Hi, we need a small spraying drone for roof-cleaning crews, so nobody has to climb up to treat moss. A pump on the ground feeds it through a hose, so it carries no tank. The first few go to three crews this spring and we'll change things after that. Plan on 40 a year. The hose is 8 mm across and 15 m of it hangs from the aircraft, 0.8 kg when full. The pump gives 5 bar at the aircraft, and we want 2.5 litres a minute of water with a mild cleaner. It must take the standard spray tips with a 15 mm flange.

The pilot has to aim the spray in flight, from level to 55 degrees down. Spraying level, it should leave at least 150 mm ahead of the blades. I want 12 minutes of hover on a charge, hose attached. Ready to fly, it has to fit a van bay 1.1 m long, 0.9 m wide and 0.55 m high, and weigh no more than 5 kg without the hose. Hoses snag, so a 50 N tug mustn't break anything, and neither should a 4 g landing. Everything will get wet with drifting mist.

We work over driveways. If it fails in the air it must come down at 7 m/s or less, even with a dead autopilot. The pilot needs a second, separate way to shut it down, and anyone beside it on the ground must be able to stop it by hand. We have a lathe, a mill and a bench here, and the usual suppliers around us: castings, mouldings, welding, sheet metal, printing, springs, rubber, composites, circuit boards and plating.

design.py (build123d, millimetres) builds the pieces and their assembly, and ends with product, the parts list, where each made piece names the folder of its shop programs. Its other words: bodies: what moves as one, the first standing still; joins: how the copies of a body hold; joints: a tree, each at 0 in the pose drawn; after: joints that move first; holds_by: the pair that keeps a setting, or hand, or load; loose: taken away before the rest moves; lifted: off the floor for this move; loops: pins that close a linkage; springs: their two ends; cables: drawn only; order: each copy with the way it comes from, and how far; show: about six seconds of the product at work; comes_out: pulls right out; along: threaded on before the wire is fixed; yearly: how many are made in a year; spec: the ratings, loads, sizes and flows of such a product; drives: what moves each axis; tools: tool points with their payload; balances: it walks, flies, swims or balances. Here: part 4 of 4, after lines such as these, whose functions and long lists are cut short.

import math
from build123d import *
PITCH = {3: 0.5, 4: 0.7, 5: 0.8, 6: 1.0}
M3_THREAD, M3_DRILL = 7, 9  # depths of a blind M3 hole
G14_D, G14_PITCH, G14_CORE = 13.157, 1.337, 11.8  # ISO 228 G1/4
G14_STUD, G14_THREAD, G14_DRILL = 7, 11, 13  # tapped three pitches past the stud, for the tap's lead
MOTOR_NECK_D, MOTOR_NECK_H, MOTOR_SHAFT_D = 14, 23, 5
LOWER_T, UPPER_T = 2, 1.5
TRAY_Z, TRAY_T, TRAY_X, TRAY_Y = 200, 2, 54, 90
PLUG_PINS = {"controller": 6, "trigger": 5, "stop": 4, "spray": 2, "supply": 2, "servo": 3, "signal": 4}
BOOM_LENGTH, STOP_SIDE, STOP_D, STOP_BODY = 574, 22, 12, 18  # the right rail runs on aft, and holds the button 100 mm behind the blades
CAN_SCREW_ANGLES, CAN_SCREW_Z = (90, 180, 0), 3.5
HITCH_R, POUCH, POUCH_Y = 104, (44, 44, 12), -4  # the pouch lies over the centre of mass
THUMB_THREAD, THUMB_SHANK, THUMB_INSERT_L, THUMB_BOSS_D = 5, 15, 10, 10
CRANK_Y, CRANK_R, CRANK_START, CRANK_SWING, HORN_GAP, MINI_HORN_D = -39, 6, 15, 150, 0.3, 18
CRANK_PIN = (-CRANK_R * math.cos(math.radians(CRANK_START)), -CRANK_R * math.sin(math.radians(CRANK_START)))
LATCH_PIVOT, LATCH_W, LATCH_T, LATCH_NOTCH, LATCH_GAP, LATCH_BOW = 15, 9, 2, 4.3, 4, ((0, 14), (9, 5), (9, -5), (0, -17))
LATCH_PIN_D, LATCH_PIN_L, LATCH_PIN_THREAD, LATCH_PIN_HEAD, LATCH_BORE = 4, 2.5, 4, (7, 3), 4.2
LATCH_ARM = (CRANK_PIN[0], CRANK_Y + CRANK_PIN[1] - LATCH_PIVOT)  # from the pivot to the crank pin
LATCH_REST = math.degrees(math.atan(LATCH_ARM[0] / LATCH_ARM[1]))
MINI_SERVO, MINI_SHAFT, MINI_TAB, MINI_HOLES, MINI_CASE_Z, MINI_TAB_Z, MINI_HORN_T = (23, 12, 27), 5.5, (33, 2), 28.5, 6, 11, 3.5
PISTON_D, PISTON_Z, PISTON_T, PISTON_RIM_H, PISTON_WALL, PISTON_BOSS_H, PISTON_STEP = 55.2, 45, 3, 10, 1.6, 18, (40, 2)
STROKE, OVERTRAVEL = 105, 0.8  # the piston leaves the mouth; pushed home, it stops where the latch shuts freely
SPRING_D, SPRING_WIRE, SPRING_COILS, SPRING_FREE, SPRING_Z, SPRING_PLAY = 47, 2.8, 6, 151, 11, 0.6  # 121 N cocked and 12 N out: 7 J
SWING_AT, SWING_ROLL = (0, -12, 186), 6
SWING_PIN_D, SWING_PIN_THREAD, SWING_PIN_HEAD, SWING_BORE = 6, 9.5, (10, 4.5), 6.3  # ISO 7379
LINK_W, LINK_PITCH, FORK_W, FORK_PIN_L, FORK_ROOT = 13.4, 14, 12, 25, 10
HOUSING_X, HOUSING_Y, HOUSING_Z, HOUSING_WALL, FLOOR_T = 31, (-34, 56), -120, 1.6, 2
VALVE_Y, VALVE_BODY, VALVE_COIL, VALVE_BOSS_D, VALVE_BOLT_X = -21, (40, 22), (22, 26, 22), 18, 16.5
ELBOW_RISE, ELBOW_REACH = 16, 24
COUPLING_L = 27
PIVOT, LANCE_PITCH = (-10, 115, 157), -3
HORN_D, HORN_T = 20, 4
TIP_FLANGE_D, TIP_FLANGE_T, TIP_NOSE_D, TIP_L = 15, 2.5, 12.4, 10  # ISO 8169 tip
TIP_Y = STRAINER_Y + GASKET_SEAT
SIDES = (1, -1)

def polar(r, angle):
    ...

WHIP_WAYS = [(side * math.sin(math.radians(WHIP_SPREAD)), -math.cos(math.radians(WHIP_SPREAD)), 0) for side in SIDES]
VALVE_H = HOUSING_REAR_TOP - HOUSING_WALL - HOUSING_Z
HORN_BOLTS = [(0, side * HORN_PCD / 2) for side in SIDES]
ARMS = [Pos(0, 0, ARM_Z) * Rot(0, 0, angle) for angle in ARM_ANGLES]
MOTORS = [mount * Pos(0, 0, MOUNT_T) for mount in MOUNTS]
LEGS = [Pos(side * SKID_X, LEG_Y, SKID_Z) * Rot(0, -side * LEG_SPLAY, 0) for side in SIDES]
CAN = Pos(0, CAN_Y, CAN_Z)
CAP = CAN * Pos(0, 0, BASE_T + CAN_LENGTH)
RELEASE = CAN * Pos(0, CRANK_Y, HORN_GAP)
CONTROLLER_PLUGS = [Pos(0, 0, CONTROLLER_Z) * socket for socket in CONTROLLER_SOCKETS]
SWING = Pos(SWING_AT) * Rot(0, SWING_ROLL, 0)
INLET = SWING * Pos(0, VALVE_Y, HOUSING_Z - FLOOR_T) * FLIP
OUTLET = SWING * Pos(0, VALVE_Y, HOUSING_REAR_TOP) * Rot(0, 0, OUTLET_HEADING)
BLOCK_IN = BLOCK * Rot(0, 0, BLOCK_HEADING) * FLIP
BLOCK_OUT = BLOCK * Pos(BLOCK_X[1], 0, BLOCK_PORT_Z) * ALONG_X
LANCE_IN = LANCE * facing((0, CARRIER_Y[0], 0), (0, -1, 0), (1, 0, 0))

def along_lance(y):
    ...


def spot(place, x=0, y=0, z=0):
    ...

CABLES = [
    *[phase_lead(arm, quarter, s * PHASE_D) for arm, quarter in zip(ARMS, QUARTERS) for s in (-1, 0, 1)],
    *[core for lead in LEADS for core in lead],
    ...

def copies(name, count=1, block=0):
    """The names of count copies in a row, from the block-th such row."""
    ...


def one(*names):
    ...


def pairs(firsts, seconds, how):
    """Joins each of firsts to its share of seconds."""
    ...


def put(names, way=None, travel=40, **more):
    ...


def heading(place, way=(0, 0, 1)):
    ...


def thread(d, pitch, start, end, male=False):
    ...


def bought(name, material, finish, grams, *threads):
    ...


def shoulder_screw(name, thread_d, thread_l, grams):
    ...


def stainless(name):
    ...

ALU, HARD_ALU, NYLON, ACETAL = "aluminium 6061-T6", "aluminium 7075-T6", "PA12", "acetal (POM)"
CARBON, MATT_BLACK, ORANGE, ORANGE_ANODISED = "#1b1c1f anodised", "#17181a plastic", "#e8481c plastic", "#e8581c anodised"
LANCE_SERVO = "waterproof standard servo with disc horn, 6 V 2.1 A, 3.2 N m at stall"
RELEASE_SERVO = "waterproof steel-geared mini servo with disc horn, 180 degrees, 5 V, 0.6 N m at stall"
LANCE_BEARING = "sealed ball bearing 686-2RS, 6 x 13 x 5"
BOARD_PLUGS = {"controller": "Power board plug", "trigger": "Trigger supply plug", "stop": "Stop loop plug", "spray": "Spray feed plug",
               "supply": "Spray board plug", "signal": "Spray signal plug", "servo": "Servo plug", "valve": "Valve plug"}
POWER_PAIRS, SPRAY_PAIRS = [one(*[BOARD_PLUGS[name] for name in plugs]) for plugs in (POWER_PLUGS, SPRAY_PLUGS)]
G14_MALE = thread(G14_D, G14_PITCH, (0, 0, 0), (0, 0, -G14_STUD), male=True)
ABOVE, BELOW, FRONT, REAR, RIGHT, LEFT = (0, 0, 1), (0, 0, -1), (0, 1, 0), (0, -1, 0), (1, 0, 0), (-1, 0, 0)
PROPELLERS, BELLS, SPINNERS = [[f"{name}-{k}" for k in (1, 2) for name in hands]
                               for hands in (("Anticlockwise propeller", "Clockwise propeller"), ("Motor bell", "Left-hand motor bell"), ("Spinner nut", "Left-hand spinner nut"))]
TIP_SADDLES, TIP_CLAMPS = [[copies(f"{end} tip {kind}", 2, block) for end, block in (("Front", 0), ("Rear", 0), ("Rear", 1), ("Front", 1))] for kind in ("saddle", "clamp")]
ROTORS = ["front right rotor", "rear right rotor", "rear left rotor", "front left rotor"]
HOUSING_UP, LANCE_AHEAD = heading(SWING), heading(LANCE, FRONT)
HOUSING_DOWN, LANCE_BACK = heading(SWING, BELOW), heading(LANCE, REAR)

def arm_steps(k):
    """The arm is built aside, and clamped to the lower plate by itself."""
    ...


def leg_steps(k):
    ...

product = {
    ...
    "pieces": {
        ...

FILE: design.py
        "Battery": bought("lithium polymer battery 6S 22.2 V 4 Ah 40C", "PVC", "#3a3d42 plastic", 525),
        "Strap": bought("hook and loop battery strap 20 mm", "fabric", "black fabric", 7),
        "Battery socket": bought("XT60 connector, male, 60 A", "PA6", "#e2b420 plastic", 4),
        "Battery plug": bought("XT60 connector, female, 60 A", "PA6", "#e2b420 plastic", 4),
        "Balance plug": bought("JST XH plug, 7 pins", "PA6", "white plastic", 1),
        # each pair is a socket on the board and the plug in it, drawn as one piece
        "Motor supply plug": bought("XT30 connector pair, 30 A", "PA6", "#e2b420 plastic", 2),
        "Inlet plug": bought("XT60 connector pair, 60 A", "PA6", "#e2b420 plastic", 7),
        **{BOARD_PLUGS[name]: bought(f"latching JST XA connector pair, {pins} pins", "PA6", "white plastic", 1) for name, pins in PLUG_PINS.items()},
        "Valve plug": bought("JST PH connector pair, 2 pins", "PA6", "white plastic", 0.5),
        **dict.fromkeys(("Controller plug", "Trigger plug"), bought("latching JST GH plug", "PA6", "white plastic", 0.2)),
        "Flight controller": bought("flight controller with gyroscopes, accelerometers and barometer, 5 V 2 W", "ABS", "#55585e plastic", 28),
        "Damper": bought("self-adhesive silicone gel damper 8 x 8, 0.8 N/mm", "silicone", "#3d6fc4 rubber", 0.4),
        "Trigger unit": bought("parachute trigger, IP65, with fall sensor, autopilot input, 868 MHz termination receiver, reserve cell and relay, 5 V", "ABS", "#44464b plastic", 20),
        "Radio receiver": bought("radio receiver 2.4 GHz, 5 V", "ABS", "#55585e plastic", 7),
        "Buzzer": bought("buzzer 110 dB, 5 V", "ABS", "#e9c45a plastic", 8),
        "Satellite receiver": bought("satellite receiver with compass, 5 V", "ABS", MATT_BLACK, 30),
        "Stop button": bought("latching stop button 12 mm, normally closed, IP65", "PA6", "red plastic", 6, thread(STOP_D, 0.75, (0, 0, 0), (0, 0, -10), male=True)),
        "Button nut": bought("panel nut M12 x 0.75", "brass C360", "nickel", 1, thread(STOP_D, 0.75, (0, 0, 0), (0, 0, 2))),
        "Whip antenna": bought("whip antenna 2.4 GHz", "PA6", "black plastic", 2),
        "Rescue antenna": bought("quarter-wave whip antenna 868 MHz", "PA6", "black plastic", 2),
        "Green light": bought("LED light module, green, 5 V 0.5 W", "PC", "#19d977 plastic", 3),
        "Canopy": bought("parachute canopy 2.5 m2 of 32 g/m2 cloth with lines, press-packed in its deployment bag", "fabric", "#f08a24 fabric", 100),
        "Bridle pouch": bought("four-leg parachute bridle, aramid, with a riser strap stitched to tear at 400 N, in its tear-open pouch", "fabric", "black fabric", 24),
        "Safety pin": bought("ball detent pin 4 x 13 with knob", "stainless steel 303", "red plastic", 2),
        **dict.fromkeys(("Crank pin", "Latch pivot"), shoulder_screw("shoulder screw 4 x 2.5, M3", 3, LATCH_PIN_THREAD, 1.2)),
        "Release servo": bought(RELEASE_SERVO, "PA6-GF30", "#2a2c30 plastic", 19),
        "Release horn": bought(RELEASE_SERVO, ALU, "aluminium", 2, thread(3, PITCH[3], (*CRANK_PIN, 0), (*CRANK_PIN, MINI_HORN_T))),
        "Lance servo": bought(LANCE_SERVO, "PA6-GF30", MATT_BLACK, 60),
        "Lance horn": bought(LANCE_SERVO, ALU, "aluminium", 6, *[thread(3, PITCH[3], (x, y, 0), (x, y, HORN_T)) for x, y in HORN_BOLTS]),
        "Clevis bolt": shoulder_screw("shoulder screw ISO 7379, 6 x 20, M5", 5, SWING_PIN_THREAD, 8),
        "Fork bolt": shoulder_screw("shoulder screw ISO 7379, 6 x 25, M5", 5, SWING_PIN_THREAD, 9),
        "Solenoid valve": bought("solenoid valve G1/4, normally closed, 24 V 5 W", "PPS-GF40", "#2a2c30 plastic", 85,
                                 thread(G14_D, G14_PITCH, (0, 0, -FLOOR_T), (0, 0, G14_THREAD - FLOOR_T)),
                                 thread(G14_D, G14_PITCH, (0, 0, VALVE_H + HOUSING_WALL), (0, 0, VALVE_H + HOUSING_WALL - G14_THREAD)),
                                 *[thread(3, PITCH[3], (side * VALVE_BOLT_X, 0, VALVE_H), (side * VALVE_BOLT_X, 0, VALVE_H - M3_DRILL)) for side in SIDES]),
        "Inlet fitting": bought("push-in fitting G1/4 to 8 mm hose, with sealing ring", "brass CW617N", "nickel", 22, G14_MALE),
        "Collet clip": bought("locking clip for an 8 mm push-in fitting", ACETAL, "black plastic", 0.4),
        "Hose elbow": bought("swivel push-in elbow G1/4 to 10 mm hose, with sealing ring", "PP", "black plastic", 12, G14_MALE),
        "Lance elbow": bought("swivel push-in elbow G1/4 to 6 mm hose, with sealing ring", "PP", "black plastic", 9, G14_MALE),
        "Brass coupling": bought("hose coupling G1/4 to 6 mm hose, with sealing ring", "brass CW617N", "brass", 22, G14_MALE),
        "Root fitting": bought("compression fitting G1/4 to 8 mm tube, white, with sealing ring", ACETAL, "white plastic", 11, G14_MALE),
        "Nozzle fitting": bought("compression fitting G1/4 to 8 mm tube, black, with sealing ring", ACETAL, "black plastic", 11, G14_MALE),
        "Strainer": bought("cup strainer with 15 mm flange, 50 mesh", "PP", "blue plastic", 1),
        "Nozzle tip": bought("flat fan spray tip, 40 degrees, size 06", ACETAL, "#2a2c30 plastic", 2),
        "Grommet": bought("silicone grommet 10 x 14 x 6", "silicone", "black rubber", 1),
        "Lower grommet": bought("rubber grommet 4.5 x 6.5 x 2", "rubber EPDM", "black rubber", 0.2),
        **{name: bought(f"split oval rubber grommet 21 x 10 x {wall}", "rubber EPDM", "black rubber", 0.4)
           for name, wall in (("Lower harness grommet", LOWER_T), ("Upper harness grommet", UPPER_T), ("Tray grommet", TRAY_T))},
        "Arm bush": bought("rubber cable bush for a 14 mm bore", "rubber EPDM", "black rubber", 0.3),

        "Holder nut": {"bought": "CLINCH M3"},  # the hardened kind, for hard sheet
        "Frame insert": {"bought": "INSERT M3x6"}, "Pivot insert": {"bought": "INSERT M3x6"}, "Base insert": {"bought": "INSERT M5x10"},
        "Bearing outer ring": bought(LANCE_BEARING, "stainless steel 420", "steel", 1.8), "Bearing inner ring": bought(LANCE_BEARING, "stainless steel 420", "steel", 0.9),
        **{name: stainless(size) for size, names in {
            "ISO4762 M3x6": ["Motor screw"], "ISO4762 M3x8": ["Socket screw", "Servo screw"], "ISO4762 M3x18": ["Pinch screw"],
            "ISO4762 M3x25": ["Leg bolt", "Carrier screw"], "ISO4762 M3x30": ["Bracket screw"],
            "ISO7380 M3x6": ["Post screw", "Mount screw", "Deck screw"], "ISO7380 M3x8": ["Hanger screw", "Tray screw", "Rig screw", "Tail screw", "Valve screw", "Cover screw"],
            "ISO7380 M3x16": ["Clamp screw", "Holder screw"], "ISO7380 M3x18": ["Root screw"], "ISO7380 M3x25": ["Stack screw"], "TAPPING 2.9x13": ["Tee screw"],
            "TAPPING 2.9x9.5": ["Skirt screw", "Lid screw", "Box screw", "Floor screw"], "TAPPING 2.9x6.5": ["Canister screw"],
            "TAPPING 2.2x6.5": ["Board screw", "Release servo screw"],
            "ISO10511 M3": ["Leg nut", "Pinch nut"], "ISO7040 M5": ["Fork nut"], "ISO2338 2x4": ["Arm dowel"]}.items() for name in names},
    },
    "bodies": {
        "frame": one("Lower plate"),
        **{name: [BELLS[k], PROPELLERS[k], f"Propeller washer-{k + 1}", SPINNERS[k]] for k, name in enumerate(ROTORS)},
        "lance": one("Lance horn", "Lance carrier", "Trunnion", "Bearing inner ring", "Lance elbow", "Root fitting", "Lance", "Nozzle fitting", "Nozzle holder", "Strainer",
                     "Nozzle tip", "Nozzle cap") + copies("Nozzle gasket", 2) + copies("Carrier screw", 2),
        "link": one("Swing link"),
        "housing": one("Fork bolt", "Fork nut", "Valve housing", "Housing floor", "Solenoid valve", "Inlet fitting", "Collet clip", "Hose elbow") + copies("Floor screw", 4) + copies("Valve screw", 2),
        "crank": one("Release horn", "Crank pin"),
        "latch": one("Latch"),
        "piston": one("Piston", "Piston rod", "Canopy"),
        "cap": one("Canister cap", "Cap ring"),
    },
    "joins": [
        *pairs(copies("Holder nut", 2), one("Lower plate"), "press"),
        *pairs(copies("Root clamp", 8), copies("Arm tube", 4), "clamp"),
        *pairs(copies("Root saddle", 8), copies("Arm tube", 4), "clamp"),
        # the dowels stand over the open bores of the arms, and are set in their saddles with retaining compound
        *[[dowel, saddle, "press"] for k in range(4) for dowel, saddle in zip(copies("Arm dowel", 2, k), (f"Root saddle-{2 * k + 1}", TIP_SADDLES[k][0]))],
        *[[half, f"Arm tube-{k + 1}", "clamp"] for k in range(4) for half in TIP_SADDLES[k] + TIP_CLAMPS[k]],
        *pairs(copies("Arm bush", 8), copies("Arm tube", 4), "press"),
        *pairs(copies("Tee half", 4), copies("Leg tube", 2), "clamp"),
        *pairs(copies("Tee half", 4), copies("Skid tube", 2), "clamp"),
        *pairs(copies("Skid bumper", 4), copies("Skid tube", 2), "press"),
        *pairs(copies("Clear tip", 2), copies("Skid tube", 2), "glue"),
        *pairs(copies("Grommet", 4), copies("Rail hanger", 4), "snap"),
        *pairs(one("Lower grommet") + copies("Lower harness grommet", 4), one("Lower plate"), "snap"),
        *pairs(copies("Upper harness grommet", 4), one("Upper plate"), "snap"),
        *pairs(copies("Tray grommet", 2), one("Tray"), "snap"),
        ["Safety pin-1", "Canister base-1", "snap"], ["Collet clip-1", "Inlet fitting-1", "snap"],
        *[[f"Grommet-{k + 1}", rail, "press"] for k, rail in enumerate(one("Boom", "Rail", "Rail", "Boom"))],
        *[[frame, rail, "clamp"] for frame in one("Front frame", "Rear frame") for rail in one("Boom", "Rail")],
        ["Button holder-1", "Boom-1", "clamp"],
        # the inserts are knurled, and melted in
        *pairs(copies("Frame insert", 4), one("Front frame", "Rear frame"), "press"),
        *pairs(copies("Base insert", 2) + one("Pivot insert"), one("Canister base"), "press"),
        *pairs(copies("Battery pad", 2), one("Tray"), "glue"),
        # the straps close by hook and loop
        *pairs(copies("Strap", 2), one("Tray"), "tie"),
        *[[strap, battery, "tie"] for strap in copies("Strap", 2) for battery in copies("Battery", 2)],
        *pairs(copies("Battery socket", 2), one("Rear frame"), "glue"),
        *pairs(copies("Battery plug", 2), copies("Battery socket", 2), "press"),  # its sprung contacts hold it, and a hand pulls it
        *pairs(copies("Motor supply plug", 4) + copies("Inlet plug", 2) + POWER_PAIRS, one("Power board"), "solder"),
        *pairs(SPRAY_PAIRS, one("Spray board"), "solder"),
        *pairs(copies("Controller plug", 9), one("Flight controller"), "snap"),
        *pairs(copies("Trigger plug", 3), one("Trigger unit"), "snap"),
        # dampers, pouch and cased units stick by double-sided tape, and can be peeled off; that of the speed controllers leads their heat into the plate
        *pairs(copies("Damper", 4), one("Controller deck"), "glue"),
        *pairs(copies("Damper", 4), one("Flight controller"), "glue"),
        *pairs(copies("Speed controller", 4) + one("Trigger unit"), one("Upper plate"), "glue"),
        *pairs(one("Radio receiver", "Buzzer"), one("Lower plate"), "glue"),
        *pairs(one("Rescue antenna", "Whip antenna"), one("Antenna holder"), "glue"),
        ["Satellite receiver-1", "Cover-1", "glue"], ["Light band-1", "Canister-1", "glue"], ["Green light-1", "Light band-1", "glue"],
        ["Bridle pouch-1", "Cover-1", "glue"], ["Lid gasket-1", "Spray lid-1", "glue"], ["Canopy-1", "Piston-1", "rests"],
        ["Bearing outer ring-1", "Bearing cheek-1", "press"], ["Bearing inner ring-1", "Trunnion-1", "press"],
        ["Root fitting-1", "Lance-1", "crimp"], ["Nozzle fitting-1", "Lance-1", "crimp"],  # compression fittings: each nut squeezes a toothed ring onto the tube, and can be undone
    ],
    "joints": [
        *[{"name": name, "type": "hinge", "on": "frame", "moves": name, "at": spot(motor, 0, 0, MOTOR_NECK_H / 2), "axis": [0, 0, SIDES[k % 2]]} for k, (name, motor) in enumerate(zip(ROTORS, MOTORS))],
        {"name": "lance pitch", "type": "hinge", "on": "frame", "moves": "lance", "at": PIVOT, "axis": [1, 0, 0], "range": [-60, 10], "lifted": True},  # its whole range is for flight
        # the hose's cardan: sideways from leg to leg, aft as far as the balance plug, and forward as far as the lance's root
        {"name": "hose swing", "type": "hinge", "on": "frame", "moves": "link", "at": SWING_AT, "axis": [0, 1, 0], "range": [-40, 28], "holds_by": "load"},
        {"name": "hose trail", "type": "hinge", "on": "link", "moves": "housing", "at": spot(SWING, 0, 0, -LINK_PITCH), "axis": heading(SWING, RIGHT), "range": [-67, 39], "holds_by": "load"},
        {"name": "release", "type": "hinge", "on": "frame", "moves": "crank", "at": spot(RELEASE), "axis": [0, 0, 1], "range": [0, CRANK_SWING]},
        {"name": "latch", "type": "hinge", "on": "frame", "moves": "latch", "at": spot(CAN, 0, LATCH_PIVOT, -LATCH_T / 2), "axis": [0, 0, 1], "range": [0, 2 * LATCH_REST]},
        {"name": "cap", "type": "slide", "on": "frame", "moves": "cap", "at": spot(CAP), "axis": [0, 0, 1], "range": [0, 80], "loose": True},
        {"name": "ejection", "type": "slide", "on": "frame", "moves": "piston", "at": spot(CAN, 0, 0, PISTON_Z), "axis": [0, 0, 1], "range": [0, STROKE], "after": {"release": CRANK_SWING},
         "holds_by": ["Latch-1", "Piston rod-1"], "comes_out": True},
    ],
    "loops": [{"between": ["latch", "crank"], "type": "slot", "at": spot(RELEASE, *CRANK_PIN, -LATCH_T / 2), "axis": [0, 0, 1], "along": tuple(Vector(LATCH_ARM).normalized())}],
    "springs": [{"copy": "Ejector spring-1", "from": ["frame", spot(CAN, 0, 0, SPRING_Z)], "to": ["piston", spot(CAN, 0, 0, PISTON_Z)]}],
    "drives": [
        # each rotor lifts 12 N at 6,400 rpm with its rated torque, and 24 N at 9,000 rpm with its peak
        *[{"joint": name, "by": [f"Motor stator-{k + 1}", BELLS[k]], "rated": 0.2, "peak": 0.4, "speed": 9000 * 6} for k, name in enumerate(ROTORS)],
        {"joint": "lance pitch", "by": one("Lance servo", "Lance horn"), "rated": 1.5, "peak": 3.2, "speed": 30},
        {"joint": "release", "by": one("Release servo", "Release horn"), "rated": 0.3, "peak": 0.6, "speed": 400},
    ],
    "tools": [{"on": "Inlet fitting-1", "at": spot(INLET, 0, 0, 29), "payload_kg": 0.8},  # 15 m of filled hose
              {"on": "Nozzle tip-1", "at": spot(along_lance(TIP_Y + TIP_L)), "payload_kg": 0.16}],
    "cables": CABLES,
    "order": [
        put(one("Lower plate")),
        put(copies("Holder nut", 2), ABOVE), put(one("Lower grommet"), BELOW), put(copies("Tail post", 4), ABOVE), put(copies("Tail screw", 4), BELOW),
        *[step for k in range(4) for step in arm_steps(k)],
        put(one("Right skirt", "Left skirt"), BELOW), put(copies("Skirt screw", 8), ABOVE),
        *[put(copies("Leg socket", 1, k), heading(leg, BELOW), 60) for k, leg in enumerate(LEGS)], put(copies("Socket screw", 8), ABOVE),
        {"group": "aerials", "steps": [put(one("Antenna holder")), *[put([whip], way) for whip, way in zip(one("Rescue antenna", "Whip antenna"), WHIP_WAYS)]]},
        {"group": "cage", "steps": [
            put(one("Tray")),
            {"group": "spray box", "steps": [
                put(one("Spray box")),
                {"group": "spray board", "steps": [put(one("Spray board")), put(SPRAY_PAIRS, FRONT)]}, put(["@spray board"], FRONT), put(copies("Board screw", 4), FRONT)]},
            put(["@spray box"], ABOVE), put(copies("Box screw", 4), BELOW),
            put(one("Outlet block"), ABOVE), put(copies("Tray screw", 6)[4:], BELOW), put(["Hose elbow-2"], BELOW), put(one("Brass coupling"), RIGHT),
            {"group": "lance drive", "steps": [
                put(one("Servo cheek")), put(one("Lance servo", "Lance horn"), RIGHT), put(copies("Servo screw", 4), RIGHT),
                {"group": "carrier", "steps": [put(one("Lance carrier")), put(one("Lance elbow"), LANCE_BACK), put(one("Root fitting"), LANCE_AHEAD), put(one("Trunnion"), LEFT)]},
                put(["@carrier"], LEFT), put(copies("Carrier screw", 2), LEFT),
                {"group": "bearing", "steps": [put(one("Bearing cheek")), put(one("Bearing outer ring", "Bearing inner ring"), RIGHT)]}, put(["@bearing"], LEFT)]},
            put(["@lance drive"], BELOW), put(one("Clevis"), BELOW), put(copies("Rig screw", 8), ABOVE), put(copies("Battery pad", 2), ABOVE),
            {"group": "front frame", "steps": [put(one("Front frame")), put(copies("Frame insert", 2), BELOW)]},
            {"group": "rear frame", "steps": [put(one("Rear frame")), put(copies("Frame insert", 2, 1), BELOW), put(copies("Battery socket", 2), ABOVE)]},
            put(["@front frame"], ABOVE, 90), put(["@rear frame"], ABOVE), put(copies("Tray screw", 4), BELOW),
            *[{"group": f"hanger {k + 1}", "steps": [put(copies("Rail hanger", 1, k)), put(copies("Grommet", 1, k), REAR)]} for k in range(4)],
            *[put([f"@hanger {k + 1}"], ABOVE) for k in range(4)],
            {"group": "boom", "steps": [
                put(one("Boom")), put(one("Button holder"), REAR), put(["Pinch screw-5"], RIGHT), put(["Pinch nut-5"], LEFT, 15),
                put(one("Stop button"), REAR), put(one("Button nut"), FRONT)]},
            put(["@boom"], REAR, 190), put(one("Rail"), FRONT, 190),
            put(["Pinch screw-1", "Pinch screw-4"], RIGHT), put(["Pinch screw-2", "Pinch screw-3"], LEFT),
            put(["Pinch nut-1", "Pinch nut-4"], LEFT, 15), put(["Pinch nut-2", "Pinch nut-3"], RIGHT, 15)]},
        put(["@aerials"], BELOW, 90), put(copies("Holder screw", 2), BELOW),  # before the cage, whose boom passes below them
        put(["@cage"], BELOW, 90), put(copies("Hanger screw", 8), ABOVE),
        {"group": "upper deck", "steps": [
            put(one("Upper plate")), put(copies("Cover post", 4) + copies("Board post", 4), ABOVE), put(copies("Post screw", 8), BELOW), put(copies("Speed controller", 4) + one("Trigger unit"), ABOVE)]},
        put(["@upper deck"], ABOVE), put(copies("Deck screw", 16), ABOVE), put(one("Canister bracket"), ABOVE), put(copies("Bracket screw", 4), ABOVE),
        {"group": "power board", "steps": [put(one("Power board")), put(copies("Motor supply plug", 4) + copies("Inlet plug", 2) + POWER_PAIRS, ABOVE)]},
        put(["@power board"], ABOVE, 70), put(copies("Deck spacer", 4), ABOVE), put(one("Controller deck"), ABOVE), put(copies("Stack screw", 4), ABOVE),
        put(copies("Damper", 4), ABOVE), put(one("Flight controller"), ABOVE),
        # the made-up leads are laid and plugged in; then the split grommets go round them, and the spray box is shut
        *[put(copies("Controller plug", 1, k), heading(plug), 10) for k, plug in enumerate(CONTROLLER_PLUGS)],
        put(copies("Upper harness grommet", 4), ABOVE, 10), put(copies("Lower harness grommet", 4) + copies("Tray grommet", 2), BELOW, 10),
        {"group": "lid", "steps": [put(one("Spray lid")), put(one("Lid gasket"), REAR)]}, put(["@lid"], FRONT, 15), put(copies("Lid screw", 4), FRONT),
        *[step for k in range(2) for step in (leg_steps(k), put([f"@leg {k + 1}"], heading(LEGS[k], BELOW), 100))],
        put(copies("Leg bolt", 2), FRONT, 30), put(copies("Leg nut", 2), REAR, 15),
        {"group": "valve", "steps": [
            put(one("Valve housing")), put(one("Solenoid valve"), HOUSING_DOWN), put(copies("Valve screw", 2), HOUSING_UP, 80),
            put(one("Housing floor"), HOUSING_DOWN), put(copies("Floor screw", 4), HOUSING_DOWN), put(one("Inlet fitting"), HOUSING_DOWN), put(["Hose elbow-1"], HOUSING_UP, 15),
            put(one("Collet clip"), heading(INLET, LEFT)), put(one("Swing link"), HOUSING_UP), put(one("Fork bolt"), heading(SWING, RIGHT)), put(one("Fork nut"), heading(SWING, LEFT))]},
        put(["@valve"], BELOW, 60), put(one("Clevis bolt"), REAR),
        put(one("Lance"), LANCE_AHEAD),
        {"group": "nozzle", "steps": [put(one("Nozzle holder")), put(one("Nozzle fitting"), LANCE_BACK),
                                      *[put([copy], LANCE_AHEAD) for copy in ("Nozzle gasket-1", "Strainer-1", "Nozzle gasket-2", "Nozzle tip-1", "Nozzle cap-1")]]},
        put(["@nozzle"], LANCE_AHEAD),
        {"group": "cover", "steps": [put(one("Cover")), put(one("Satellite receiver"), ABOVE)]},
        put(["@cover"], ABOVE, 100), put(copies("Cover screw", 4), ABOVE), put(one("Bridle pouch"), ABOVE),
        {"group": "parachute", "steps": [
            put(one("Canister base")), put(copies("Base insert", 2) + one("Pivot insert"), BELOW), put(one("Release servo"), ABOVE), put(copies("Release servo screw", 2), ABOVE), put(one("Release horn"), BELOW),
            put(one("Ejector spring"), ABOVE), {"group": "piston", "steps": [put(one("Piston")), put(one("Piston rod"), BELOW)]}, put(["@piston"], ABOVE, 90),
            put(one("Latch"), path=[[LATCH_GAP, 0, 0], [0, 0, -20]]), put(one("Latch pivot", "Crank pin"), BELOW), put(one("Safety pin"), BELOW),
            {"group": "canister", "steps": [put(one("Canister")), put(one("Light band"), ABOVE, 110), put(one("Green light"), REAR)]}, put(["@canister"], ABOVE, 70),
            *[put(copies("Canister screw", 1, k), (*polar(1, angle), 0)) for k, angle in enumerate(CAN_SCREW_ANGLES)],
            put(one("Canopy"), ABOVE, 120), {"group": "cap", "steps": [put(one("Canister cap")), put(one("Cap ring"), BELOW)]}, put(["@cap"], ABOVE)]},
        put(["@parachute"], ABOVE, 80), *[put(copies("Thumb screw", 1, k), path=[[0, 0, -THUMB_SHANK - 1], [side * 40, 0, 0]]) for k, side in enumerate(SIDES)],
        put(copies("Trigger plug", 3), REAR, 10), put(one("Radio receiver", "Buzzer"), REAR),
        put(copies("Battery", 2), REAR, 160), put(copies("Strap", 2), in_place="threaded"),
        put(copies("Battery plug", 2), ABOVE, 12), put(copies("Balance plug", 2), REAR),
        put(PROPELLERS, ABOVE), put(copies("Propeller washer", 4), ABOVE), put(SPINNERS, ABOVE),
    ],
    "show": [
        {"move": {name: 720 for name in ROTORS}, "seconds": 1.2, "steady": True},
        {"move": {**{name: 2160 for name in ROTORS}, "lance pitch": 10, "hose swing": -12, "hose trail": 6}, "seconds": 1.2, "steady": True},
        {"move": {**{name: 4320 for name in ROTORS}, "lance pitch": -45, "hose swing": 4, "hose trail": -30}, "seconds": 1.8, "steady": True},
        {"move": {**{name: 6480 for name in ROTORS}, "lance pitch": 0, "hose swing": 0, "hose trail": 0}, "seconds": 1.8, "steady": True},
    ],
    "spec": {
        "grams": 3740,
        "volts": 22.2, "watts": 2000, "run_hours": 0.2,  # the watts at full thrust, the hours in hover
        "work": [{"drive": "release", "by": "motor", "out": "latch", "travel": 11, "newtons": 1650, "rated": 300}],  # the cocked rod on a dry notch, at a friction of 0.45
        "loads": [*[{"on": plate, "newtons": 25, "way": ABOVE} for plate in copies("Motor plate", 4)], {"on": "Inlet fitting-1", "newtons": 50, "way": BELOW}, {"in": "Lance-1", "bar": 7.5},
                  {"on": "Inlet fitting-1", "newtons": 50, "way": (0, -0.707, -0.707)},  # the hose trails
                  # the riser's strap holds the canopy's pull to 400 N, and only two of the bridle's four legs are taut
                  *[{"on": f"Arm tube-{k + 1}", "newtons": 400 / 2, "way": ABOVE, "at": spot(ARMS[k], HITCH_R)} for k in (1, 3)],
                  {"on": "Canister-1", "newtons": 50, "way": REAR, "at": spot(CAP)},  # a hand's push
                  *[{"on": bumper, "newtons": 40, "way": ABOVE} for bumper in copies("Skid bumper", 4)]],  # a landing at 4 g
        "flows": [{"of": "water", "bar": 5, "in": spot(INLET, 0, 0, 26), "out": spot(OUTLET, ELBOW_REACH - 3, 0, ELBOW_RISE), "bore": 4},
                  {"of": "water", "bar": 5, "in": spot(BLOCK_IN, ELBOW_REACH - 3, 0, ELBOW_RISE), "out": spot(BLOCK_OUT, 0, 0, COUPLING_L - 3), "bore": 3.5},
                  {"of": "water", "bar": 5, "in": spot(LANCE_IN, ELBOW_REACH - 3, 0, ELBOW_RISE), "out": spot(along_lance(TIP_Y + TIP_L - 3.5)), "bore": 1.5}],
    },
}
